We supply handling components to machine builders, who fit them into their own assembly machines for small parts. We need a miniature pneumatic parallel gripper that we can stock as a standard item.

1. Volume: 1,000 a year, at a works cost of at most €90 each.
2. Two jaws, each with 4 mm of travel, moving in step so that they centre the part.
3. At 6 bar: 102 N closing and 113 N opening, both jaws together, at the finger screws.
4. Hold a 0.25 kg part by friction alone (coefficient 0.1, safety factor 4).
5. 100 cycles a minute, with no stroke longer than 0.1 s.
6. At most 52 mm long, 20 mm thick and 40 mm high, without fingers, fittings and switches. Grippers stand side by side. At most 55 g.
7. Filtered air at 3 to 7 bar; safe at 8 bar. Two M5 ports to ISO 16030, clear of both broad faces.
8. Customers' brackets fit either broad face: two M3 screws 22 mm apart, centred on the grip, with 5 mm centring sleeves that enter 2.5 mm.
9. Existing fingers fit the inner or outer side of each jaw. Those faces are 11 mm and 19 mm apart when closed. Each finger has one M3 screw, 14.2 mm above the bracket screws, a 4 mm collar (1 mm long inside, 0.5 mm outside) and two 1.5 mm pins. Seen from outside the jaw, they sit upper left and lower right of the screw, 2.8 mm sideways and 2.1 mm up or down. The finger reaches 4 mm below its screw.
10. Two 4 mm round magnetic switches, sold separately, must tell open, gripped and empty apart. They are set and clamped with the bracket in place.
11. Clean indoor use, -10 to 60 °C, with no relubrication.
12. Piston seals can be changed with hand tools, leaving bracket and fingers in place.
13. The maker is a small precision machine shop. There is no money for moulds or dies, and one fitter assembles at a bench.

**Design reasoning**

**Getting 102 N out of a 20 mm thickness**

1. *Bore.* I take a 16 mm piston in an 18 mm thick body. At 6 bar it pushes with 201 mm² × 0.6 MPa = 121 N. Beside a 5 mm rod it pulls with 182 × 0.6 = 109 N. The walls are 1 mm at the broad faces, where 8 bar gives 0.8 × 8 / 1 = 6.4 MPa. An 18 mm bore with the same walls would use up the whole 20 mm.

2. *Ratio.* Driven one to one, the jaws would get 109 N against the 102 N needed, which leaves 6% for friction. A ratio of 1.2 gives 131 N closing and 145 N opening, so friction may take 22%. A 14 mm bore at that ratio gives only (154 − 19) × 0.6 × 1.2 = 97 N before friction.

3. *One upright piston.* Two lying 12 mm pistons, end to end, one per jaw, would also fit: each pulls about 60 N against 51 N. But they need a second set of piston and seals, and a rack and pinion to centre the part. The cost aim decides for one piston under the jaws.

**Turning the stroke through a right angle**

4. *Bell cranks.* A wedge hook of the same ratio has faces at 40° to the stroke. At a friction of 0.10 they alone lose 18% (1/tan 45.5° against 1/tan 39.8°), nearly the whole allowance. Two bell cranks lose less, as they turn on 2 mm pins. Their arms are 5.58 mm to the rod and 4.65 mm to the jaw. The tips work on flat faces, so the ratio holds over the whole stroke.

5. *Travel and stops.* Pivot and tips have play, so I lay the linkage out for 4.15 mm a jaw. The piston then moves 4.15 × 1.2 = 4.98 mm. Bosses on its two faces are the only stops: one lands in a well in the bore's floor, the other on the plug. The levers then only have to stop the jaws and fingers.

6. *Contact.* At 8 bar an opening lever presses on its jaw with 80.4 × 1.2 ≈ 97 N. Over 2.9 mm of a 1.1 mm radius that is √(33 × 115,000 / (π × 1.1)) ≈ 1,050 MPa, so both sides must be hardened steel. The levers are tool steel. The jaws stay aluminium and carry a small hardened fork each.

7. *Pins and rod.* The pivot pin carries √(80² + 97²) = 126 N. Between walls 4.3 mm apart, with 2.3 mm of lever hole bearing on it inside the chamfers, it bends at about 127 MPa (63 N × 1.58 mm / 0.785 mm³), which a hardened dowel pin takes. The rod is 4.96 mm thick because the tips bear 2.0 mm from its axis at the stroke's ends. There its face is 2.9 mm long, just a lever's thickness.

**Guiding a jaw that is pushed 8 mm off its line**

8. *Plain T-slot.* The finger screw is 8 mm above the lever's tip. At 8 bar, 75 N × 8 mm over 13.8 mm of bearing length puts 43 N on each end of the slide. A ball guide would save friction, but it needs ground rails, and the cost aim rules them out. Foot and slot are hard anodised and greased.

9. *Tab.* The fingers fix its 4 mm thickness. At the root, 75 × 5.5 / (8.5 × 4² / 6) = 18 MPa.

**A housing the levers can get into**

10. *Two blocks.* The levers' rooms reach over 9 mm from the axis, beyond the bore's 8 mm radius. The levers go in after the jaws, straight from below, where the rim of a one-piece body's bore would be in their way. So a guide head sits on a cylinder with a blind bore. A brass plug closes the bore and guides the rod. Two M2 screws on a diagonal hold the blocks together; at 8 bar each takes 80 N, or 80 / 2.07 = 39 MPa besides its preload.

11. *Aluminium 7075.* Head and cylinder weigh about 25 g together. In steel they would weigh about 70 g, over the limit for the whole gripper.

**Air and switches without using the broad faces**

12. *Ports.* In a 26 mm long block an end face has only 5 mm of metal before the bore, too little for a 7.3 mm deep port, and a longer block would add mass. The ports go into the bottom face, in the two corners that the screws leave free. One feeds the bore's floor through a crescent. The other uses a 2 mm riser and a 1 mm drilling under the plug. At 100 mm/s the drilling passes 18 cm³/s, about 23 m/s.

13. *Switch clamp.* Set screws from a broad face would be hidden by the bracket. Instead, one screw in the end face draws a wedge against both switches. The head is therefore longer on that side: 25.3 mm from the axis against 20.7 mm. A 3 × 2 mm magnet in the near jaw works the switches.

**Bought parts**

- Dowel pins to ISO 8734: two 2 × 16 as pivots, one 2 × 6 between the blocks.
- Nitrile O-rings: 13 × 1.5, 14 × 1 and 5 × 1.
- M2 and M1.6 screws, and the magnet.
- There are no cables or hoses; the customer brings air and switches.

**Making 1,000 a year without dies**

- Head, cylinder, jaws and sensor holder: milled and anodised, all but the holder hard. Inside corners are rounded for small cutters. The slanting air drilling needs a jig.
- Levers, jaw forks and wedge: milled on the end of a bar and parted off. Levers and forks are hardened, and the levers ground on both sides.
- Rod, piston and plug: turned. The rod is then slotted, hardened and ground.
- Cover and end plate: laser-cut sheet, countersunk. This is cheaper than milling them.

**Assembly from below**

1. Bond forks and magnet into the jaws. Grease the jaws and slide them into the head from its ends.
2. Put each lever in from below and slip in its pin. Retaining compound then wicks in from the pin's ends.
3. Bring the rod up 4.1 mm to the side, then slide its slots over the levers' tips.
4. Fit the plug with its two rings, then the piston with its ring, at 0.5 N m. A blade between the jaws holds the rod.
5. Grease the bore, press the short dowel into the cylinder, push the cylinder on and fit its two screws.
6. Fit cover, end plate and sensor clamp.

For a new piston seal, undo the two cylinder screws and draw the cylinder off.

**Check against the brief**

1. Cost: not costed. One piston, plain slides and sheet covers serve it. Parts and bench time must be added up against €90 before release.
2. Travel: not shown. Nominal sizes give 4.15 − 0.15 = 4.0 mm a jaw, with nothing to spare, so the piston's stroke must grow by the tolerances of its stops and the linkage. One rod drives both jaws.
3. Force: to be tested. Seals, pivots, tips and guide may take 29 N of the 131 N when closing. At a friction near 0.10 little or nothing is left over: the guide takes 2 × 0.10 × 8 / 13.8 = 12% of the grip, or 12 N, and pivots and tips about 16 N at the stroke's ends, before any seal. Unless lower friction is proven, the lever ratio must rise.
4. Payload: to be tested with the force. 102 N × 0.1 / 4 = 2.55 N, or 0.26 kg.
5. Speed: to be tested. At 100 mm/s a stroke takes 0.05 s, and two fit the 0.6 s cycle.
6. Size: met, 46.2 × 18 × 36 mm over the clamp screw and tabs, against 52 × 20 × 40. Mass: met, 49 g against 55.
7. Ports: met, with 7 mm sealing faces on the bottom. Safety at 8 bar: to be tested, as only 0.48 mm of wall is left between port thread and bore.
8. Bracket: met on both faces, with M3 threads 22 mm apart and 5 mm seats 2.5 mm deep.
9. Fingers: met, with faces 11 and 19 mm apart, holes as asked, and 4.5 mm free below the screw for the finger's 4.
10. Switches: seats and clamping met; switching points to be tested.
11. Temperature and grease life: to be tested. The windows have no wipers, so dust is a risk. If it wears the guide, the cover needs them.
12. Seal change: met.
13. Shop: met, with no moulds or dies.

Still open, all but the last:

- The grip is lost without air unless an outside check valve holds the pressure. The buyer must say whether a dropped part is a danger, which would make that valve a must.
- A finger gripping 20 mm beyond its screw loses about a fifth of the force, as the slide's extra friction is 2 × 0.10 × 20 / 13.8 = 29% of the grip. That holds only 0.21 kg, so I need to know how far the existing fingers reach.
- A fitting's hexagon can overhang a broad face by about 1 mm, below the body. Whether brackets reach down there is to be asked too.
- The bonded pivot pins make the linkage a workshop repair.

design.py (build123d, millimetres) builds the pieces and their assembly, and ends with product, the parts list, where each made piece names the folder of its shop programs. Its other words: bodies: what moves as one, the first standing still; joins: how the copies of a body hold; joints: a tree, each at 0 in the pose drawn; stops: copies that meet at the end of a range; loops: pins that close a linkage; order: each copy with the way it comes from, and how far; show: about six seconds of the product at work; along: threaded on before the wire is fixed; yearly: how many are made in a year; spec: the ratings, loads, sizes and flows of such a product; drives: what moves each axis; tools: tool points with their payload.

FILE: design.py
"""Pneumatic parallel gripper: double-acting 16 mm piston, two bell cranks, two jaws with 4 mm of travel each."""
from math import asin, cos, degrees, pi, radians, sin, tan

from build123d import *


# Heights named ..._z are measured from the cylinder's bottom face.
thickness = 18
edge = 0.3              # chamfer of outside edges and of large hole mouths
small_edge = 0.2
gap = 0.1               # beside a milled or turned piece
sheet_gap = 0.2         # beside a laser-cut one
drill_angle = 140

# ISO metric threads: diameter, pitch
M1_6, M2, M3, M5 = (1.6, 0.35), (2, 0.4), (3, 0.5), (5, 0.8)
# M2 pan heads to ISO 7045 and JCIS 10-70 type 3: diameter, height, height of the rim, diameter of the flat
pan_head, low_head = (4, 1.6, 0.7, 2.2), (3.5, 0.8, 0.4, 2.1)

# Cylinder
block_w, block_h, block_corner = 26, 14.5, 0.5
bore_d = 16
floor_z = 3.2
well_d, well_z = 8, 2.2             # the piston's boss stops in this well
seat_d, seat_angle = 16.8, 30       # the bore's lead-in for the seals, which also keeps the plug from dropping
tie_x, tie_y = 7.1, 6.9             # two screws on a diagonal hold the cylinder to the head
tie_hole_d, tie_length = 2.2, 16
notch_w, notch_h = 4.8, 1.6
# M5 x 0.8 air ports to ISO 16030, for studs 4 long; they stand in the bottom face, in the corners that the screws leave free
port_x, port_y, port_mouth = 9.5, 5.5, 0.1          # a flat face of 7 across at least takes the fitting's seal
port_thread, port_depth = 6, 7.3                    # to the tap's tip; 4.5 of it are full thread
gate_d, gate_h, gate_reach = 8, 1.2, 9.6            # a crescent joins the opening port to the bore, under the seal's track
riser_d, air_d, air_z, air_angle = 2, 1, 11.7, 15   # drillings from the closing port to the bore, over the seal's track
dowel_d, dowel_l, dowel_in = 2, 6, 3.5      # ISO 8734 m6 in H7; it clocks the cylinder to the head and is shut in by them
pilot_d, ream_run, dowel_air = 1.8, 0.6, 1  # the drilled hole runs on under a blind reamed one

# Guide head
head_h = 13
top_z = block_h + head_h
head_left, head_right = -25.3, 20.7
side_wall = 0.8
recess_w = thickness - 2 * side_wall
mount_pitch, mount_z = 22, 17.8
sleeve_d, sleeve_depth = 5, 2.5     # seats for 5 mm centring sleeves on both broad faces
pivot_x, pivot_z = 7, 19.8
pin_d, pin_l, pin_sunk = 2, 16, 0.15        # ISO 8734 m6
slip_d = 2.03                       # reamed holes that the dowel and the pivot pins slip into
guide_z, guide_w = 21.9, 9.2        # T-slot
tee_w, tee_h = 14.4, 2.5
guide_play = 0.1                    # 0.05 once both pieces are hard anodised
lever_slot_w = 3                    # room for the levers
hub_room_from, hub_room_to, hub_room_w = 5, 9.15, 4.3
swing_room, swing_room_z = 0.8, 19.9        # above this height the hub rooms reach further out, for the leaning arms
corner_r = 1.05                     # inside corners left by a 2 mm cutter
rod_hole_d = 5.4
rod_aside, rod_room_z = 4.1, 20.9   # room beside the levers, to grip them and to bring the rod in sideways
spigot_d, spigot_h, spigot_play = 10, 1.4, 0.05     # the plug centres the cylinder on the head
tie_thread = 3.7
end_screw_y, end_screw_z = 5.5, 19.6
end_thread, end_drill = 4.7, 5.4

# Cover and end plate
cover_t, plate_t = 0.8, 1.2
window, window_r = 9.1, 0.4
cover_screw_y = 6.2
cover_hole_d, cover_head_d = 1.8, 2.8
end_hole_d, end_head_d = 2.2, 3.8
cover_screw_l, plate_screw_l, holder_screw_l = 3, 5, 8
core_right = head_right - plate_t

# Sensor holder: two seats for 4 mm round magnetic switches, and a wedge that clamps both.
# Each switch is on while the left jaw's magnet is near enough; sliding it sets that point anywhere in the stroke.
holder_t, holder_drop, holder_head_sunk = 4, 0.3, 0.1
core_left = head_left + gap + holder_t
sensor_d, sensor_y, sensor_z = 4.1, 2.75, 23.5
sensor_room_d, sensor_room = 4.4, 3.5               # in the head; its floor stops a sensor 0.3 short of the open jaw
clamp_z, clamp_seat_d, clamp_seat_depth = 17.4, 4.5, 0.5
clamp_hole_d, clamp_screw_l = 2.7, 4                # the screw rises with the wedge
clamp_tip_room = 1                                  # in the head
wedge_t, wedge_w, wedge_foot_w = 2, 5, 2
wedge_travel = 0.6                                  # it meets the sensors half way
wedge_reach, wedge_top_z, roof_angle = 1.8, 22.6, 30    # without sensors its roof comes this near to their axes
wedge_lead = 0.5                                    # a sensor pushes the loose wedge aside by this chamfer
ramp_z, ramp_angle = 16.25, 30                      # the screw draws it up this ramp
pocket_w, pocket_top_z = 5.2, 23.5
pocket_depth = wedge_t + wedge_travel

# Levers
jaw_arm, lever_ratio = 4.65, 1.2    # the rod's arm is so much longer
lever_t, hub_r = 2.9, 1.9
lever_hole_d = 2.05                 # reamed; it runs on the pivot pin
tip_d, tip_crown, tip_play = 2.2, 0.65, 0.05
web_w, neck_r = 0.3, 0.8            # width of an arm's taper where it reaches the tip's centre, and the blend into the tip

# Jaws
jaw_stroke = 4
lost_motion = 0.15                  # the play of a pivot and two tips, which the piston makes up for
closed_span = 19
tab_t, tab_w, tab_h = 4, 8.5, 8.5
tab_root_r = 0.5                    # blends the tab's two loaded faces into the slide, down in the cover's window
finger_z = 32
finger_seat_d, inner_seat, outer_seat = 4, 1, 0.5   # recesses round the M3 thread, and their depths on the two faces
finger_pin_d, finger_pin_y, finger_pin_dz = 1.5, 2.8, 2.1       # for the pins that locate a finger
jaw_in, jaw_out = -4.3, 10.1        # the slide's ends, from the lever pocket
foot_w = 14
jaw_pocket_w, jaw_pocket_r = 4.6, 0.8
relief_out, relief_z, jaw_pocket_z = 3.5, 23.2, 25.9
insert_w, insert_l, bond_gap = 4.6, 3, 0.05         # a hardened fork in the pocket takes the lever's tip
fork_z, fork_r = 25.35, 0.55                        # the root of its slot
nose_w, nose_z, nose_r, nose_depth = 9.9, 25.7, 1.6, 1.8    # a recess in the outer end passes over the sensors' noses
magnet_d, magnet_l, magnet_z = 3, 2, 24.1           # in the floor of the left jaw's recess, magnetised along the stroke

# Piston, rod and plug
piston_d, piston_h, piston_land = 15.85, 4.7, 0.6
boss_d, top_boss_h = 7, 0.3         # end stops on both faces, which leave room for the air
spanner_d, spanner_pitch, spanner_depth = 1.5, 11, 1.8
# O-rings: bore, cord. The two that slide are squeezed 12 and 13 per cent, the plug's 20.
piston_ring, piston_groove_d, piston_groove_w = (13, 1.5), 13.35, 1.8
plug_ring, plug_groove_d = (14, 1), 14.4
rod_ring, rod_groove_d = (5, 1), 6.7
small_groove_w, plug_land = 1.3, 0.5
plug_play = 0.05                    # its rim is also clear of the lead-in, so the screws seat the cylinder on the head
rod_bore_d, rod_d = 5, 4.96         # the plug is the rod's bearing
rod_cap, rod_web = 2.2, 1.2
blade_w, blade_depth = 1, 1         # slot for a screwdriver, which holds the rod while the piston is tightened or undone
stud_l, stud_relief_d, stud_relief_l = 4.5, 2.3, 1.2

# What follows from these
rod_arm = jaw_arm * lever_ratio
jaw_travel = jaw_stroke + lost_motion
swing = degrees(asin(jaw_travel / 2 / jaw_arm))     # each way from upright
piston_stroke = jaw_travel * lever_ratio
jaw_x = pivot_x - jaw_travel / 2                    # the lever pocket of a closed jaw
window_x = (closed_span - tab_t + jaw_travel) / 2
jaw_tip_z = pivot_z + jaw_arm * cos(radians(swing))
rod_tip_x = pivot_x - rod_arm * cos(radians(swing))
rod_tip_z = pivot_z - piston_stroke / 2
disc_h = piston_groove_w + 2 * piston_land
low_boss_h = piston_h - top_boss_h - disc_h
rod_z = well_z + piston_h
rod_l = rod_tip_z + tip_d / 2 + rod_cap - rod_z
plug_z = rod_z + piston_stroke
plug_h = block_h - plug_z
cover_z = top_z - cover_t
sole_z = guide_z + guide_play / 2
foot_h = tee_h - guide_play
slide_h = cover_z - sheet_gap - sole_z
jaw_h = top_z + tab_h - sole_z
tab_out = closed_span / 2 - jaw_x
tab_in = tab_out - tab_t
insert_h = jaw_pocket_z - relief_z
magnet_x = jaw_out - nose_depth
holder_sink_d = end_head_d + 2 * holder_head_sunk
holder_w, sheet_w = recess_w - 2 * gap, recess_w - 2 * sheet_gap
seat_h = (seat_d - bore_d) / 2 / tan(radians(seat_angle))
rim_h = seat_h - gap
ties = [(tie_x, -tie_y), (-tie_x, tie_y)]
dowel_at = (-tie_x, -tie_y)
dowel_slip = dowel_l - dowel_in + small_edge
open_port, close_port = (-port_x, -port_y), (port_x, port_y)
port_way = Vector(close_port).normalized()
gate_at = -port_way * (gate_reach - gate_d / 2)
air_way = (port_way - Vector(0, 0, tan(radians(air_angle)))).normalized()
air_start = port_way * bore_d / 2 + Vector(0, 0, air_z) - air_way * edge
air_l = edge + (Vector(close_port).length - bore_d / 2) / cos(radians(air_angle))
end_screws = [(y, end_screw_z - block_h) for y in (-end_screw_y, end_screw_y)]
sensors = [(y, sensor_z - block_h) for y in (-sensor_y, sensor_y)]
wedge_z = clamp_z + wedge_travel / 2 * tan(radians(ramp_angle))     # drawn right up, as no sensors are fitted
finger_pins = [(-finger_pin_y, finger_pin_dz), (finger_pin_y, -finger_pin_dz)]

ON_BASE = (Align.CENTER, Align.CENTER, Align.MIN)
FROM_TOP = (Align.CENTER, Align.CENTER, Align.MAX)


def core_d(thread):
    return thread[0] - thread[1]


def point_h(d):
    return d / 2 / tan(radians(drill_angle / 2))


def stepped_hole(*steps, mouth=0.0, pointed=False):
    """The room of a hole that runs down from z = 0: (diameter, depth) steps, a chamfered mouth, a drill point."""
    rim = steps[0][0] / 2
    points, level = [(0, 0), (rim + mouth, 0)], mouth
    for d, depth in steps:
        points += [(d / 2, -level), (d / 2, -depth)]
        level = depth
    points.append((0, -level - (point_h(steps[-1][0]) if pointed else 0)))
    with BuildPart(mode=Mode.PRIVATE) as hole:
        with BuildSketch(Plane.XZ):
            Polygon(*dict.fromkeys(points), align=None)
        revolve(axis=Axis.Z)
    return hole.part


def bore(hole, direction, *places):
    """Cuts that hole into the piece being built, at each place of a face that looks along direction."""
    for place in places:
        add(Plane(place, z_dir=direction) * hole, mode=Mode.SUBTRACT)


def block_outline():
    with BuildSketch(mode=Mode.PRIVATE) as outline:
        Rectangle(block_w, thickness)
        chamfer(outline.vertices().group_by(Axis.X)[-1], block_corner)
    return outline.sketch


def notch_outline():
    with BuildSketch(mode=Mode.PRIVATE) as outline:
        with Locations((tie_x, -tie_y - notch_w / 2)):
            SlotCenterToCenter(notch_w, notch_w, rotation=90)
    return outline.sketch


def make_cylinder():
    """Origin: centre of the bottom face."""
    with BuildPart() as cylinder:
        extrude(block_outline(), amount=block_h)
        chamfer(cylinder.edges().group_by(Axis.Z)[-1], edge)
        # blind bore with its well and its lead-in
        with Locations((0, 0, well_z)):
            Cylinder(well_d / 2, block_h, align=ON_BASE, mode=Mode.SUBTRACT)
        with Locations((0, 0, floor_z)):
            Cylinder(bore_d / 2, block_h, align=ON_BASE, mode=Mode.SUBTRACT)
        with Locations((0, 0, block_h)):
            Cone(bore_d / 2, seat_d / 2, seat_h, align=FROM_TOP, mode=Mode.SUBTRACT)
        # seats and holes of the two screws, and the dowel's hole
        with BuildSketch():
            with PolarLocations(0, 2):
                add(notch_outline())
        extrude(amount=notch_h, mode=Mode.SUBTRACT)
        with Locations(*ties):
            Cylinder(tie_hole_d / 2, block_h, align=ON_BASE, mode=Mode.SUBTRACT)
        dowel_hole = stepped_hole((dowel_d, dowel_in), (pilot_d, dowel_in + dowel_air), mouth=edge, pointed=True)
        bore(dowel_hole, (0, 0, 1), (*dowel_at, block_h))
        # air ports and their ways into the bore
        port = stepped_hole((M5[0], port_thread), (core_d(M5), port_depth), mouth=port_mouth, pointed=True)
        bore(port, (0, 0, -1), (*open_port, 0), (*close_port, 0))
        with Locations(gate_at + Vector(0, 0, floor_z)):
            Cylinder(gate_d / 2, gate_h, align=ON_BASE, mode=Mode.SUBTRACT)
        bore(stepped_hole((riser_d, air_z), pointed=True), (0, 0, -1), (*close_port, 0))
        bore(stepped_hole((air_d, air_l)), -air_way, air_start)
    return cylinder.part


def hub_room_outline(side, wider=0.0):
    with BuildSketch(mode=Mode.PRIVATE) as outline:
        with Locations((side * (hub_room_from + hub_room_to) / 2, 0)):
            RectangleRounded(hub_room_to - hub_room_from + 2 * wider, hub_room_w + 2 * wider, corner_r + wider)
    return outline.sketch


def lever_room_outline():
    with BuildSketch(mode=Mode.PRIVATE) as outline:
        Rectangle(2 * pivot_x, lever_slot_w)
        add([hub_room_outline(-1), hub_room_outline(1)])
    return outline.sketch


def swing_room_outline(side):
    with BuildSketch(mode=Mode.PRIVATE) as outline:
        with Locations((side * swing_room, 0)):
            add(hub_room_outline(side))
    return outline.sketch


def rod_room_outline():
    with BuildSketch(mode=Mode.PRIVATE) as outline:
        SlotCenterToCenter(2 * rod_aside, rod_hole_d, rotation=90)
    return outline.sketch


def make_guide_head():
    """Origin: on the underside, on the cylinder's axis."""
    length, middle = head_right - head_left, (head_right + head_left) / 2
    with BuildPart() as head:
        with Locations((middle, 0)):
            Box(length, thickness, head_h, align=ON_BASE)
        chamfer(head.edges().filter_by(Plane.XZ), edge)
        # recesses for the cover and the two end pieces
        with Locations((middle, 0, head_h)):
            Box(length, recess_w, cover_t, align=FROM_TOP, mode=Mode.SUBTRACT)
        for outer, inner in ((head_left, core_left), (head_right, core_right)):
            with Locations(((outer + inner) / 2, 0)):
                Box(abs(outer - inner), recess_w, head_h, align=ON_BASE, mode=Mode.SUBTRACT)
        # T-slot
        with Locations((middle, 0, guide_z - block_h)):
            Box(length, guide_w, head_h, align=ON_BASE, mode=Mode.SUBTRACT)
            Box(length, tee_w, tee_h, align=ON_BASE, mode=Mode.SUBTRACT)
        # room for levers and rod, and the seat of the plug's spigot
        extrude(lever_room_outline(), amount=guide_z - block_h, mode=Mode.SUBTRACT)
        for side in (-1, 1):
            loft([hub_room_outline(side, edge), Pos(0, 0, edge) * hub_room_outline(side)], ruled=True, mode=Mode.SUBTRACT)
        with BuildSketch(Plane.XY.offset(swing_room_z - block_h)):
            add([swing_room_outline(-1), swing_room_outline(1)])
        extrude(amount=guide_z - swing_room_z, mode=Mode.SUBTRACT)
        extrude(rod_room_outline(), amount=rod_room_z - block_h, mode=Mode.SUBTRACT)
        bore(stepped_hole((spigot_d, spigot_h + gap), (rod_hole_d, guide_z - block_h), mouth=edge), (0, 0, -1), (0, 0, 0))
        # cylinder screws and dowel
        tie_hole = stepped_hole((M2[0], tie_thread), (core_d(M2), pivot_z - block_h), mouth=small_edge, pointed=True)
        bore(tie_hole, (0, 0, -1), *[(x, y, 0) for x, y in ties])
        dowel_hole = stepped_hole((slip_d, dowel_slip), (pilot_d, dowel_slip + ream_run), mouth=edge, pointed=True)
        bore(dowel_hole, (0, 0, -1), (*dowel_at, 0))
        # pivot holes and mounting holes, alike on both broad faces
        pivot_hole = stepped_hole((slip_d, thickness / 2), mouth=edge)
        sleeve_seat = stepped_hole((sleeve_d, sleeve_depth), mouth=edge)
        mount_thread = stepped_hole((M3[0], thickness / 2), mouth=edge)
        for side in (-1, 1):
            y = side * thickness / 2
            bore(pivot_hole, (0, side, 0), *[(x, y, pivot_z - block_h) for x in (-pivot_x, pivot_x)])
            for x in (-mount_pitch / 2, mount_pitch / 2):
                bore(sleeve_seat, (0, side, 0), (x, y, mount_z - block_h))
                bore(mount_thread, (0, side, 0), (x, y - side * sleeve_depth, mount_z - block_h))
        # threads for the cover and the end pieces
        lip_hole = stepped_hole((M1_6[0], cover_z - guide_z - tee_h), mouth=edge)
        bore(lip_hole, (0, 0, 1), *[(0, y, cover_z - block_h) for y in (-cover_screw_y, cover_screw_y)])
        end_hole = stepped_hole((M2[0], end_thread), (core_d(M2), end_drill), mouth=small_edge, pointed=True)
        for side, x in ((-1, core_left), (1, core_right)):
            bore(end_hole, (side, 0, 0), *[(x, y, end_screw_z - block_h) for y in (-end_screw_y, end_screw_y)])
        # room for the sensors and for the clamp screw's tip
        bore(stepped_hole((sensor_room_d, sensor_room)), (-1, 0, 0), *[(core_left, y, z) for y, z in sensors])
        bore(stepped_hole((clamp_hole_d, clamp_tip_room), pointed=True), (-1, 0, 0), (core_left, 0, clamp_z - block_h))
    return head.part


def slide_outline(with_tab=False):
    """The inverted T, seen along the stroke."""
    with BuildSketch(Plane.YZ, mode=Mode.PRIVATE) as outline:
        Rectangle(foot_w, foot_h, align=(Align.CENTER, Align.MIN))
        Rectangle(guide_w - guide_play, slide_h, align=(Align.CENTER, Align.MIN))
        if with_tab:
            Rectangle(tab_w, jaw_h, align=(Align.CENTER, Align.MIN))
    return outline.sketch


def nose_outline():
    """Open toward the sole."""
    with BuildSketch(Plane.YZ.offset(magnet_x), mode=Mode.PRIVATE) as outline:
        RectangleRounded(nose_w, 2 * (nose_z - sole_z), nose_r)
    return outline.sketch


def tab_outline():
    with BuildSketch(mode=Mode.PRIVATE) as outline:
        with Locations(((tab_in + tab_out) / 2, 0)):
            Rectangle(tab_t, tab_w)
        chamfer(outline.vertices(), edge)
    return outline.sketch


def jaw_relief_outline():
    """Open toward the jaw's inner end."""
    with BuildSketch(mode=Mode.PRIVATE) as outline:
        with Locations((relief_out, 0)):
            RectangleRounded(relief_out - jaw_in + jaw_pocket_w, jaw_pocket_w, corner_r, align=(Align.MAX, Align.CENTER))
    return outline.sketch


def jaw_pocket_outline():
    with BuildSketch(mode=Mode.PRIVATE) as outline:
        RectangleRounded(insert_w + bond_gap, jaw_pocket_w, jaw_pocket_r)
    return outline.sketch


def make_jaw():
    """Origin: on the sole, under the lever pocket; +X is the way it opens."""
    with BuildPart() as jaw:
        # a block as wide as the foot, and the tab on its back
        with Locations(((jaw_in + jaw_out) / 2, 0)):
            Box(jaw_out - jaw_in, foot_w, slide_h, align=ON_BASE)
        with BuildSketch(Plane.XY.offset(slide_h)):
            add(tab_outline())
        extrude(amount=jaw_h - slide_h)
        fillet(jaw.edges(Select.LAST).group_by(Axis.Z)[0], tab_root_r)
        chamfer(jaw.edges().group_by(Axis.Z)[-1], small_edge)
        # the slide, and the tab's sides, which stay straight to clear the window
        extrude(Pos(jaw_in, 0, 0) * slide_outline(with_tab=True), amount=jaw_out - jaw_in, mode=Mode.INTERSECT)
        # the slide's chamfered ends lead it into the T-slot and ride on the grease
        along_stroke = jaw.edges().group_by(Axis.X)
        chamfer(along_stroke[0] + along_stroke[-1], edge)
        # room for the lever's arms, and the insert's pocket
        extrude(jaw_relief_outline(), amount=relief_z - sole_z, mode=Mode.SUBTRACT)
        extrude(jaw_pocket_outline(), amount=jaw_pocket_z - sole_z, mode=Mode.SUBTRACT)
        # room for the sensors, and the magnet's seat
        extrude(nose_outline(), amount=nose_depth, mode=Mode.SUBTRACT)
        magnet_seat = stepped_hole((magnet_d + bond_gap, magnet_l), pointed=True)
        bore(magnet_seat, (1, 0, 0), (magnet_x, 0, magnet_z - sole_z))
        # finger holes
        pin_hole = stepped_hole((finger_pin_d, tab_t / 2), mouth=small_edge)
        for side, face, seat_depth in ((-1, tab_in, inner_seat), (1, tab_out, outer_seat)):
            finger_hole = stepped_hole((finger_seat_d, seat_depth), (M3[0], tab_t / 2), mouth=edge)
            bore(finger_hole, (side, 0, 0), (face, 0, finger_z - sole_z))
            bore(pin_hole, (side, 0, 0), *[(face, y, finger_z + dz - sole_z) for y, dz in finger_pins])
    return jaw.part


def insert_outline():
    """A fork that is open toward -Y, with a lead-in at its mouth and another at its back."""
    with BuildSketch(mode=Mode.PRIVATE) as outline:
        Rectangle(insert_w, insert_h, align=(Align.CENTER, Align.MIN))
        chamfer(outline.vertices().group_by(Axis.Y)[-1], edge)
        RectangleRounded(tip_d + tip_play, 2 * (fork_z - relief_z), fork_r, mode=Mode.SUBTRACT)
        chamfer(outline.vertices().group_by(Axis.Y)[0].sort_by(Axis.X)[1:3], edge)
    return outline.sketch


def make_jaw_insert():
    """Origin: middle of the fork's mouth."""
    with BuildPart() as insert:
        extrude(insert_outline(), amount=insert_l / 2, both=True)
    return insert.part


def arm_outline(length, blend):
    """An arm along +Y that tapers from the hub to a round tip, whose crown is cut back."""
    taper = asin((hub_r - web_w / 2) / length)
    root = (hub_r * cos(taper), hub_r * sin(taper))
    end = (web_w / 2 * cos(taper), length + web_w / 2 * sin(taper))
    with BuildSketch(mode=Mode.PRIVATE) as arm:
        Polygon((0, 0), root, end, (-end[0], end[1]), (-root[0], root[1]), align=None)
        with Locations((0, length)):
            Circle(tip_d / 2)
        Circle(length + tip_crown, mode=Mode.INTERSECT)
        fillet(arm.vertices().filter_by_position(Axis.Y, length - tip_d, length - tip_d / 4), blend)
    return arm.sketch


def lever_outline(blend=neck_r):
    with BuildSketch(mode=Mode.PRIVATE) as outline:
        Circle(hub_r)
        add(arm_outline(jaw_arm, blend))
        add(arm_outline(rod_arm, blend), rotation=90)
        fillet(outline.vertices().sort_by_distance((-hub_r, hub_r))[0], max(blend, corner_r))
    return outline.sketch


def make_lever():
    """Origin: middle of the pivot hole; the jaw's arm along +Y, the rod's along -X."""
    with BuildPart() as lever:
        extrude(lever_outline(), amount=lever_t / 2, both=True)
        # tumbling rounds the outline's edges by about 0.1
        for side in (-1, 1):
            bore(stepped_hole((lever_hole_d, lever_t / 2), mouth=edge), (0, 0, side), (0, 0, side * lever_t / 2))
    return lever.part


def make_piston_rod():
    """Origin: the shoulder that bears on the piston."""
    r, stud_r, relief_r = rod_d / 2, M3[0] / 2, stud_relief_d / 2
    with BuildPart() as rod:
        with BuildSketch(Plane.XZ):
            Polygon((0, -stud_l), (relief_r, -stud_l), (stud_r, -stud_l + stud_r - relief_r), (stud_r, -stud_relief_l),
                    (relief_r, -stud_relief_l), (relief_r, 0), (r - edge, 0), (r, edge / tan(radians(seat_angle))),
                    (r, rod_l - edge), (r - edge, rod_l), (0, rod_l), align=None)
        revolve(axis=Axis.Z)
        # a slot on each side for the levers' tips
        with Locations((0, 0, rod_tip_z - rod_z)):
            with GridLocations(rod_web + rod_d, 0, 2, 1):
                Box(rod_d, rod_d, tip_d + tip_play, mode=Mode.SUBTRACT)
        with Locations((0, 0, rod_l)):
            Box(blade_w, rod_d, blade_depth, align=FROM_TOP, mode=Mode.SUBTRACT)
    return rod.part


def make_piston():
    """Origin: the lower boss, which stops in the cylinder's well."""
    with BuildPart() as piston:
        with Locations((0, 0, low_boss_h + disc_h / 2)):
            Cylinder(piston_d / 2, disc_h)
            chamfer(piston.edges().filter_by(GeomType.CIRCLE), small_edge)
            Cylinder(piston_d / 2, piston_groove_w, mode=Mode.SUBTRACT)
            Cylinder(piston_groove_d / 2, piston_groove_w)
        Cylinder(boss_d / 2, piston_h, align=ON_BASE)
        for side, z in ((-1, 0), (1, piston_h)):
            bore(stepped_hole((M3[0], piston_h / 2), mouth=edge), (0, 0, side), (0, 0, z))
        spanner_hole = stepped_hole((spanner_d, spanner_depth), pointed=True)
        bore(spanner_hole, (0, 0, -1), *[(x / 2, 0, low_boss_h) for x in (-spanner_pitch, spanner_pitch)])
    return piston.part


def make_cylinder_plug():
    """Origin: the face that the piston stops on."""
    r, spigot_r, top = (bore_d - plug_play) / 2, (spigot_d - spigot_play) / 2, plug_h + spigot_h
    rim_r = r + (rim_h - small_edge) * tan(radians(seat_angle))
    with BuildPart() as plug:
        with BuildSketch(Plane.XZ):
            Polygon((0, 0), (r - small_edge, 0), (r, small_edge), (r, plug_h - rim_h), (rim_r, plug_h - small_edge),
                    (rim_r, plug_h), (spigot_r, plug_h), (spigot_r, top - edge), (spigot_r - edge, top), (0, top), align=None)
            # grooves of the two O-rings
            with Locations((plug_groove_d / 2, plug_land)):
                Rectangle(r, small_groove_w, align=Align.MIN, mode=Mode.SUBTRACT)
            with Locations((0, top / 2)):
                Rectangle(rod_groove_d / 2, small_groove_w, align=(Align.MIN, Align.CENTER), mode=Mode.SUBTRACT)
        revolve(axis=Axis.Z)
        for side, z in ((-1, 0), (1, top)):
            bore(stepped_hole((rod_bore_d, top / 2), mouth=edge), (0, 0, side), (0, 0, z))
    return plug.part


def cover_outline():
    with BuildSketch(mode=Mode.PRIVATE) as outline:
        with Locations(((core_left + core_right) / 2, 0)):
            Rectangle(core_right - core_left - 2 * sheet_gap, sheet_w)
        with GridLocations(2 * window_x, 0, 2, 1):
            RectangleRounded(window, window, window_r, mode=Mode.SUBTRACT)
        with GridLocations(0, 2 * cover_screw_y, 1, 2):
            Circle(cover_hole_d / 2, mode=Mode.SUBTRACT)
    return outline.sketch


def make_cover():
    """Origin: on the underside, on the cylinder's axis."""
    with BuildPart() as cover:
        extrude(cover_outline(), amount=cover_t)
        sink = stepped_hole((cover_hole_d, cover_t), mouth=(cover_head_d - cover_hole_d) / 2)
        bore(sink, (0, 0, 1), *[(0, y, cover_t) for y in (-cover_screw_y, cover_screw_y)])
    return cover.part


def end_plate_outline():
    with BuildSketch(mode=Mode.PRIVATE) as outline:
        Rectangle(sheet_w, head_h, align=(Align.CENTER, Align.MIN))
        with Locations(*end_screws):
            Circle(end_hole_d / 2, mode=Mode.SUBTRACT)
    return outline.sketch


def make_end_plate():
    """Origin: middle of the lower edge of the face that lies on the head; +Z looks outward."""
    with BuildPart() as plate:
        extrude(end_plate_outline(), amount=plate_t)
        sink = stepped_hole((end_hole_d, plate_t), mouth=(end_head_d - end_hole_d) / 2)
        bore(sink, (0, 0, 1), *[(x, y, plate_t) for x, y in end_screws])
    return plate.part


def holder_outline():
    with BuildSketch(mode=Mode.PRIVATE) as outline:
        Rectangle(holder_w, head_h - holder_drop, align=(Align.CENTER, Align.MIN))
    return outline.sketch


def wedge_pocket_outline():
    with BuildSketch(mode=Mode.PRIVATE) as outline:
        with Locations((0, ramp_z - block_h)):
            RectangleRounded(pocket_w, pocket_top_z - ramp_z, corner_r, align=(Align.CENTER, Align.MIN))
    return outline.sketch


def make_sensor_holder():
    """Origin: middle of the lower edge of the face that lies on the head; +Z looks outward."""
    ramp_y, ramp_run = ramp_z - block_h, pocket_depth * tan(radians(ramp_angle))
    with BuildPart() as holder:
        extrude(holder_outline(), amount=holder_t)
        chamfer(holder.edges().group_by(Axis.Z)[-1], small_edge)
        bore(stepped_hole((sensor_d, holder_t), mouth=edge), (0, 0, 1), *[(x, y, holder_t) for x, y in sensors])
        sink = stepped_hole((end_hole_d, holder_t), mouth=(holder_sink_d - end_hole_d) / 2)
        bore(sink, (0, 0, 1), *[(x, y, holder_t) for x, y in end_screws])
        clamp_hole = stepped_hole((clamp_seat_d, clamp_seat_depth), (clamp_hole_d, holder_t))
        bore(clamp_hole, (0, 0, 1), (0, clamp_z - block_h, holder_t))
        # the wedge's pocket, and a vee across it whose lower flank is the ramp
        extrude(wedge_pocket_outline(), amount=pocket_depth, mode=Mode.SUBTRACT)
        with BuildSketch(Plane.YZ):
            Polygon((ramp_y - ramp_run, 0), (ramp_y + ramp_run, 0), (ramp_y, pocket_depth), align=None)
        extrude(amount=pocket_w / 2, both=True, mode=Mode.SUBTRACT)
        with Locations((0, ramp_y)):
            with PolarLocations(pocket_w / 2, 2):
                Cone(ramp_run, 0, pocket_depth, rotation=(0, 0, 90), align=ON_BASE, mode=Mode.SUBTRACT)
    return holder.part


def wedge_outline():
    """A roof that presses on both sensors, over a foot that clears the pocket's corners."""
    slope = tan(radians(roof_angle))
    ridge = sensor_z + sensor_y * slope - wedge_reach / cos(radians(roof_angle)) - wedge_z
    top, heel = wedge_top_z - wedge_z, ramp_z - wedge_t * tan(radians(ramp_angle)) - wedge_z
    flank = [(wedge_foot_w / 2, heel), (wedge_w / 2, 0), (wedge_w / 2, ridge - wedge_w / 2 * slope), ((ridge - top) / slope, top)]
    with BuildSketch(mode=Mode.PRIVATE) as outline:
        Polygon(*flank, *[(-x, y) for x, y in reversed(flank)], align=None)
    return outline.sketch


def roof_edges():
    """The roof's two slopes, on the wedge's outer face."""
    return (Pos(0, 0, wedge_t) * wedge_outline()).edges().group_by(Axis.Y)[-2]


def make_sensor_wedge():
    """Origin: on its thread's axis, on the face toward the head; +Z looks outward."""
    toe = ramp_z - wedge_z
    heel = toe - wedge_t * tan(radians(ramp_angle))
    with BuildPart() as wedge:
        extrude(wedge_outline(), amount=wedge_t)
        # lead-in along both slopes of the roof, and the ramp under the foot
        for slope in roof_edges():
            with BuildSketch(Plane(slope @ 0.5, x_dir=(0, 0, 1), z_dir=slope % 0.5)):
                RegularPolygon(wedge_lead, 4)
            extrude(amount=slope.length, both=True, mode=Mode.SUBTRACT)
        with BuildSketch(Plane.YZ):
            Polygon((heel, 0), (toe, wedge_t), (heel, wedge_t), align=None)
        extrude(amount=wedge_w, both=True, mode=Mode.SUBTRACT)
        Cylinder(M2[0] / 2, wedge_t, align=ON_BASE, mode=Mode.SUBTRACT)
    return wedge.part


def pin(d, length):
    with BuildPart() as dowel:
        Cylinder(d / 2, length, align=ON_BASE)
        chamfer(dowel.edges().filter_by(GeomType.CIRCLE), small_edge)
    return dowel.part


def make_magnet():
    return pin(magnet_d, magnet_l)


def make_pivot_pin():
    return pin(pin_d, pin_l)


def make_dowel():
    return pin(dowel_d, dowel_l)


def cross_recess(across):
    # The room of a cross recess under z = 0
    with BuildPart(mode=Mode.PRIVATE) as recess:
        with PolarLocations(0, 2, angular_range=180):
            Box(across, across / 4, across / 2, align=FROM_TOP)
        Cone(across / 6, across / 2, across / 2, align=FROM_TOP, mode=Mode.INTERSECT)
    return recess.part


def countersunk_screw(d, length, head_d):
    """Origin: top of the head."""
    r = d / 2
    with BuildPart() as screw:
        with BuildSketch(Plane.XZ):
            Polygon((0, -length), (r - small_edge, -length), (r, small_edge - length), (r, r - head_d / 2), (head_d / 2, 0), (0, 0), align=None)
        revolve(axis=Axis.Z)
        add(cross_recess(d), mode=Mode.SUBTRACT)
    return screw.part


def pan_screw(length, head):
    """M2. Origin: under the head."""
    pan_d, pan_h, pan_rim, pan_flat = head
    with BuildPart() as screw:
        with BuildSketch(Plane.XZ):
            with BuildLine():
                Polyline((pan_flat / 2, pan_h), (0, pan_h), (0, 0), (pan_d / 2, 0), (pan_d / 2, pan_rim))
                RadiusArc((pan_flat / 2, pan_h), (pan_d / 2, pan_rim), pan_d / 2)
            make_face()
        revolve(axis=Axis.Z)
        Cylinder(M2[0] / 2, length, align=FROM_TOP)
        chamfer(screw.edges().group_by(Axis.Z)[0], small_edge)
        with Locations((0, 0, pan_h)):
            add(cross_recess(M2[0]), mode=Mode.SUBTRACT)
    return screw.part


def make_cylinder_screw():
    return pan_screw(tie_length, pan_head)


def make_clamp_screw():
    return pan_screw(clamp_screw_l, low_head)


def make_cover_screw():
    return countersunk_screw(M1_6[0], cover_screw_l, cover_head_d)


def make_plate_screw():
    return countersunk_screw(M2[0], plate_screw_l, end_head_d)


def make_holder_screw():
    return countersunk_screw(M2[0], holder_screw_l, end_head_d)


def o_ring(inside_d, cord):
    # Drawn at its free size; its groove squeezes it
    with BuildPart() as ring:
        Torus((inside_d + cord) / 2, cord / 2)
    return ring.part


def make_piston_seal():
    return o_ring(*piston_ring)


def make_plug_seal():
    return o_ring(*plug_ring)


def make_rod_seal():
    return o_ring(*rod_ring)


if __name__ == "__main__":
    half_turn = Rot(0, 0, 180)
    left_end = Location((core_left, 0, block_h)) * Rot(0, 0, -90) * Rot(90, 0, 0)
    right_end = Location((core_right, 0, block_h)) * Rot(0, 0, 90) * Rot(90, 0, 0)
    lever_place = Location((pivot_x, 0, pivot_z), (90, 0, swing))
    jaw_place = Location((jaw_x, 0, sole_z))
    insert_place = Location((jaw_x, 0, relief_z), (90, 0, 0))
    jaw, insert, lever = make_jaw(), make_jaw_insert(), make_lever()
    assembly = Compound(children=[
        Location((0, 0, block_h)) * make_guide_head(),  # Guide head-1
        Location((0, 0, 0)) * make_cylinder(),  # Cylinder-1
        Location((0, 0, plug_z)) * make_cylinder_plug(),  # Cylinder plug-1
        Location((0, 0, plug_z + plug_land + small_groove_w / 2)) * make_plug_seal(),  # Plug seal-1
        Location((0, 0, plug_z + (plug_h + spigot_h) / 2)) * make_rod_seal(),  # Rod seal-1
        Location((*dowel_at, block_h - dowel_in)) * make_dowel(),  # Dowel-1
        *[Location((x, y, notch_h), (180, 0, 0)) * make_cylinder_screw() for x, y in ties],  # Cylinder screw
        Location((0, 0, well_z)) * make_piston(),  # Piston-1
        Location((0, 0, well_z + low_boss_h + disc_h / 2)) * make_piston_seal(),  # Piston seal-1
        Location((0, 0, rod_z)) * make_piston_rod(),  # Piston rod-1
        half_turn * lever_place * lever,  # Lever-1
        lever_place * lever,  # Lever-2
        *[Location((x, pin_sunk - thickness / 2, pivot_z), (-90, 0, 0)) * make_pivot_pin() for x in (-pivot_x, pivot_x)],  # Pivot pin
        half_turn * jaw_place * jaw,  # Jaw-1
        jaw_place * jaw,  # Jaw-2
        half_turn * insert_place * insert,  # Jaw insert-1
        insert_place * insert,  # Jaw insert-2
        Location((-jaw_x - magnet_x, 0, magnet_z), (0, 90, 0)) * make_magnet(),  # Magnet-1
        Location((0, 0, cover_z)) * make_cover(),  # Cover-1
        *[Location((0, y, top_z)) * make_cover_screw() for y in (-cover_screw_y, cover_screw_y)],  # Cover screw
        right_end * make_end_plate(),  # End plate-1
        *[right_end * Location((x, y, plate_t)) * make_plate_screw() for x, y in end_screws],  # Plate screw
        left_end * make_sensor_holder(),  # Sensor holder-1
        *[left_end * Location((x, y, holder_t - holder_head_sunk)) * make_holder_screw() for x, y in end_screws],  # Holder screw
        left_end * Location((0, wedge_z - block_h, wedge_travel)) * make_sensor_wedge(),  # Sensor wedge-1
        left_end * Location((0, wedge_z - block_h, holder_t - clamp_seat_depth)) * make_clamp_screw(),  # Clamp screw-1
    ])


def thread(size, start, end, male=False):
    return {"male": male, "d": size[0], "pitch": size[1], "from": list(start), "to": list(end)}


def bought_screw(name, size, length, sunk_head_d=None):
    start = (size[0] - sunk_head_d) / 2 if sunk_head_d else 0
    return {"bought": name, **STAINLESS, "threads": [thread(size, (0, 0, start), (0, 0, -length), male=True)]}


def bought_pin(d, length):
    return {"bought": f"hardened dowel pin {d} m6 x {length}, steel, ISO 8734", "material": "bearing steel 100Cr6", "finish": "steel"}


def bought_ring(size):
    return {"bought": f"ORING {size[0]}x{size[1]}", "material": "rubber NBR", "finish": "black rubber"}


BLACK, DARK_GREY = "black anodised", "#2c2d2f anodised"
STAINLESS = {"material": "stainless steel 304", "finish": "stainless steel"}
UP, DOWN, LEFT, RIGHT, FRONT = [0, 0, 1], [0, 0, -1], [-1, 0, 0], [1, 0, 0], [0, -1, 0]
rated_bar, most_bar, proof_bar = 6, 7, 8
rod_side_area = pi / 4 * (bore_d ** 2 - rod_d ** 2)
closing_force, opening_force = 102, 113             # N at the rated pressure, both jaws together
proof_grip, proof_spread = (round(force / 2 * proof_bar / rated_bar) for force in (closing_force, opening_force))

# Supply: air at 3 to 7 bar from the host machine's 5/2 valve with exhaust throttles, which its stop circuit also switches.
# The left port opens the jaws, the right one closes them. There is no electric part: sensors are sold separately.
# Lubricant, for life: NLGI 2 synthetic grease with PTFE, -30 to 120 C, fit for NBR, on guide, linkage, bore and seals.
product = {
    "name": "Pneumatic parallel gripper, 16 mm piston",
    "yearly": 1000,
    "pieces": {
        "Guide head": {"folder": "guide_head", "material": "aluminium 7075-T6", "finish": BLACK},
        "Cylinder": {"folder": "cylinder", "material": "aluminium 7075-T6", "finish": BLACK},
        "Jaw": {"folder": "jaw", "material": "aluminium 7075-T6", "finish": DARK_GREY},
        "Jaw insert": {"folder": "jaw_insert", "material": "stainless steel 420", "finish": "stainless steel"},
        "Lever": {"folder": "lever", "material": "tool steel O1", "finish": "steel"},
        "Piston rod": {"folder": "piston_rod", "material": "stainless steel 420", "finish": "stainless steel",
                       "threads": [thread(M3, (0, 0, -stud_relief_l), (0, 0, -stud_l), male=True)]},
        "Piston": {"folder": "piston", "material": "aluminium 6061-T6", "finish": "aluminium",
                   "threads": [thread(M3, (0, 0, piston_h), (0, 0, 0))]},
        "Cylinder plug": {"folder": "cylinder_plug", "material": "brass C360", "finish": "brass"},
        "Cover": {"folder": "cover", "material": "aluminium 5052-H32", "finish": BLACK},
        "End plate": {"folder": "end_plate", "material": "aluminium 5052-H32", "finish": BLACK},
        "Sensor holder": {"folder": "sensor_holder", "material": "aluminium 7075-T6", "finish": BLACK},
        "Sensor wedge": {"folder": "sensor_wedge", "material": "stainless steel 303", "finish": "stainless steel"},
        "Magnet": {"bought": f"MAGNET {magnet_d}x{magnet_l}"},      # nickel-plated neodymium, N42
        "Pivot pin": bought_pin(pin_d, pin_l),
        "Dowel": bought_pin(dowel_d, dowel_l),
        "Piston seal": bought_ring(piston_ring),
        "Plug seal": bought_ring(plug_ring),
        "Rod seal": bought_ring(rod_ring),
        "Cylinder screw": {"bought": f"ISO7045 M2x{tie_length}", **STAINLESS},
        "Clamp screw": bought_screw(f"pan head precision screw M2 x {clamp_screw_l}, cross recess, JCIS 10-70 type 3", M2, clamp_screw_l),
        "Cover screw": bought_screw(f"countersunk precision screw M1.6 x {cover_screw_l}, cross recess, JCIS 10-70 type 3", M1_6, cover_screw_l, cover_head_d),
        "Plate screw": bought_screw(f"countersunk screw M2 x {plate_screw_l}, cross recess, DIN 965", M2, plate_screw_l, end_head_d),
        "Holder screw": bought_screw(f"countersunk screw M2 x {holder_screw_l}, cross recess, DIN 965", M2, holder_screw_l, end_head_d),
    },
    "bodies": {
        "frame": ["Guide head-1", "Cylinder-1"],
        "piston": ["Piston-1", "Piston seal-1", "Piston rod-1"],
        "left lever": ["Lever-1"],
        "right lever": ["Lever-2"],
        "left jaw": ["Jaw-1", "Jaw insert-1", "Magnet-1"],
        "right jaw": ["Jaw-2", "Jaw insert-2"],
    },
    "joins": [
        # Retaining compound wicks into both walls from the pins' ends; the hub rooms keep it from the levers
        ["Pivot pin-1", "Guide head-1", "glue"],
        ["Pivot pin-2", "Guide head-1", "glue"],
        # Epoxy keeps these in their pockets, whose walls carry the load
        ["Jaw insert-1", "Jaw-1", "glue"],
        ["Jaw insert-2", "Jaw-2", "glue"],
        ["Magnet-1", "Jaw-1", "glue"],
        # Screwed on at 0.5 N m with medium-strength anaerobic sealant, which locks the thread and shuts it against the air
        ["Piston-1", "Piston rod-1", "glue"],
        # Screwed in with low-strength threadlocker, which a driver undoes
        *[[f"{kind} screw-{n}", "Guide head-1", "glue"] for kind in ("Cylinder", "Cover", "Plate", "Holder") for n in (1, 2)],
    ],
    "joints": [
        {"name": "piston", "type": "slide", "on": "frame", "moves": "piston", "at": [0, 0, rod_z], "axis": UP, "range": [0, piston_stroke]},
        {"name": "left lever", "type": "hinge", "on": "frame", "moves": "left lever", "at": [-pivot_x, 0, pivot_z], "axis": FRONT, "range": [0, 2 * swing]},
        {"name": "right lever", "type": "hinge", "on": "frame", "moves": "right lever", "at": [pivot_x, 0, pivot_z], "axis": [0, 1, 0], "range": [0, 2 * swing]},
        # These ranges ignore the linkage's play; with it, each jaw goes 4 of the 4.15
        {"name": "left jaw", "type": "slide", "on": "frame", "moves": "left jaw", "at": [-jaw_x, 0, jaw_tip_z], "axis": LEFT, "range": [0, jaw_travel]},
        {"name": "right jaw", "type": "slide", "on": "frame", "moves": "right jaw", "at": [jaw_x, 0, jaw_tip_z], "axis": RIGHT, "range": [0, jaw_travel]},
    ],
    "loops": [
        {"between": ["piston", "left lever"], "type": "slot", "at": [-rod_tip_x, 0, rod_tip_z], "axis": FRONT, "along": LEFT},
        {"between": ["piston", "right lever"], "type": "slot", "at": [rod_tip_x, 0, rod_tip_z], "axis": FRONT, "along": RIGHT},
        {"between": ["left jaw", "left lever"], "type": "slot", "at": [-jaw_x, 0, jaw_tip_z], "axis": FRONT, "along": UP},
        {"between": ["right jaw", "right lever"], "type": "slot", "at": [jaw_x, 0, jaw_tip_z], "axis": FRONT, "along": UP},
    ],
    "stops": [
        {"joint": "piston", "at": 0, "between": ["Piston-1", "Cylinder-1"]},
        {"joint": "piston", "at": piston_stroke, "between": ["Piston-1", "Cylinder plug-1"]},
    ],
    "drives": [{"joint": "piston", "by": ["Cylinder-1", "Piston-1"], "rated": round(rod_side_area * rated_bar / 10),
                "peak": round(rod_side_area * most_bar / 10), "speed": 100, "brake": False}],
    "tools": [{"on": "Jaw-2", "at": [jaw_x + tab_in, 0, finger_z], "payload_kg": 0.25}],     # an estimate: friction 0.1, safety 4
    "order": [
        {"put": ["Guide head-1"]},
        {"group": "left jaw", "steps": [
            {"put": ["Jaw-1"]},
            {"put": ["Jaw insert-1"], "from": DOWN, "travel": 6},
            {"put": ["Magnet-1"], "from": LEFT, "travel": 6}]},
        {"group": "right jaw", "steps": [{"put": ["Jaw-2"]}, {"put": ["Jaw insert-2"], "from": DOWN, "travel": 6}]},
        # Grease the T-slot, the slides and the inserts' forks
        {"put": ["@left jaw"], "from": LEFT, "travel": 30},
        {"put": ["@right jaw"], "from": RIGHT, "travel": 30},
        # Grease each lever's hole and tips; one arm holds it by the sides of its inner tip while the other pushes in its pin
        {"put": ["Lever-1"], "from": DOWN, "travel": 14},
        {"put": ["Pivot pin-1"], "from": FRONT, "travel": 20},
        {"put": ["Lever-2"], "from": DOWN, "travel": 14},
        {"put": ["Pivot pin-2"], "from": FRONT, "travel": 20},
        # The rod comes up beside the levers and slides over both tips; the plug then keeps it there
        {"put": ["Piston rod-1"], "path": [[0, rod_aside, 0], [0, 0, -10]]},
        # Grease the rod, the three O-rings and the cylinder's bore
        {"group": "plug", "steps": [
            {"put": ["Cylinder plug-1"]},
            {"put": ["Rod seal-1"], "from": UP, "travel": 6},
            {"put": ["Plug seal-1"], "from": DOWN, "travel": 6}]},
        {"put": ["@plug"], "from": DOWN, "travel": 16},
        {"group": "piston", "steps": [{"put": ["Piston-1"]}, {"put": ["Piston seal-1"], "from": DOWN, "travel": 6}]},
        # A two-pin driver screws the piston on, while a 0.8 x 4 blade between the jaws holds the rod by its slot
        {"put": ["@piston"], "from": DOWN, "travel": 8},
        {"group": "cylinder", "steps": [{"put": ["Cylinder-1"]}, {"put": ["Dowel-1"], "from": UP, "travel": 8}]},
        {"put": ["@cylinder"], "from": DOWN, "travel": 18},
        {"put": ["Cylinder screw-1", "Cylinder screw-2"], "from": DOWN, "travel": 20},
        {"put": ["Cover-1"], "from": UP, "travel": 12},
        {"put": ["Cover screw-1", "Cover screw-2"], "from": UP, "travel": 14},
        {"put": ["End plate-1"], "from": RIGHT, "travel": 6},
        {"put": ["Plate screw-1", "Plate screw-2"], "from": RIGHT, "travel": 8},
        {"group": "sensor clamp", "steps": [
            {"put": ["Sensor holder-1"]},
            {"put": ["Sensor wedge-1"], "from": RIGHT, "travel": 6},
            {"put": ["Clamp screw-1"], "from": LEFT, "travel": 6}]},
        {"put": ["@sensor clamp"], "from": LEFT, "travel": 8},
        {"put": ["Holder screw-1", "Holder screw-2"], "from": LEFT, "travel": 12},
    ],
    "show": [
        {"move": {"piston": piston_stroke}, "seconds": 1.5},
        {"move": {"piston": 0}, "seconds": 1.5},
        {"move": {"piston": piston_stroke}, "seconds": 1},
        {"move": {"piston": 0}, "seconds": 1},
        {"move": {"piston": piston_stroke}, "seconds": 0.5},
        {"move": {"piston": 0}, "seconds": 0.5},
    ],
    "spec": {
        "size": [47, thickness, top_z + tab_h],
        "grams": 49,
        "mates": [["Cylinder-1", "M5"], ["Guide head-1", "M3"], ["Jaw-1", "M3"], ["Jaw-2", "M3"]],
        "work": [{"drive": "piston", "by": "fluid", "out": "right jaw", "travel": jaw_stroke, "newtons": closing_force,
                  "rated": round(rod_side_area * rated_bar / 10)}],
        "loads": [{"in": "Cylinder-1", "bar": proof_bar},
                  {"on": "Jaw-1", "newtons": proof_grip, "way": LEFT, "at": [-jaw_x - tab_in, 0, finger_z]},
                  {"on": "Jaw-2", "newtons": proof_grip, "way": RIGHT, "at": [jaw_x + tab_in, 0, finger_z]},
                  {"on": "Jaw-1", "newtons": proof_spread, "way": RIGHT, "at": [-jaw_x - tab_out, 0, finger_z]},
                  {"on": "Jaw-2", "newtons": proof_spread, "way": LEFT, "at": [jaw_x + tab_out, 0, finger_z]}],
        "flows": [
            {"of": "air", "bar": rated_bar, "in": [*open_port, 1], "out": [-boss_d, 0, (floor_z + well_z + low_boss_h) / 2], "bore": air_d},
            {"of": "air", "bar": rated_bar, "in": [*close_port, 1], "out": [-boss_d, 0, plug_z - piston_stroke / 2], "bore": air_d},
        ],
    },
}
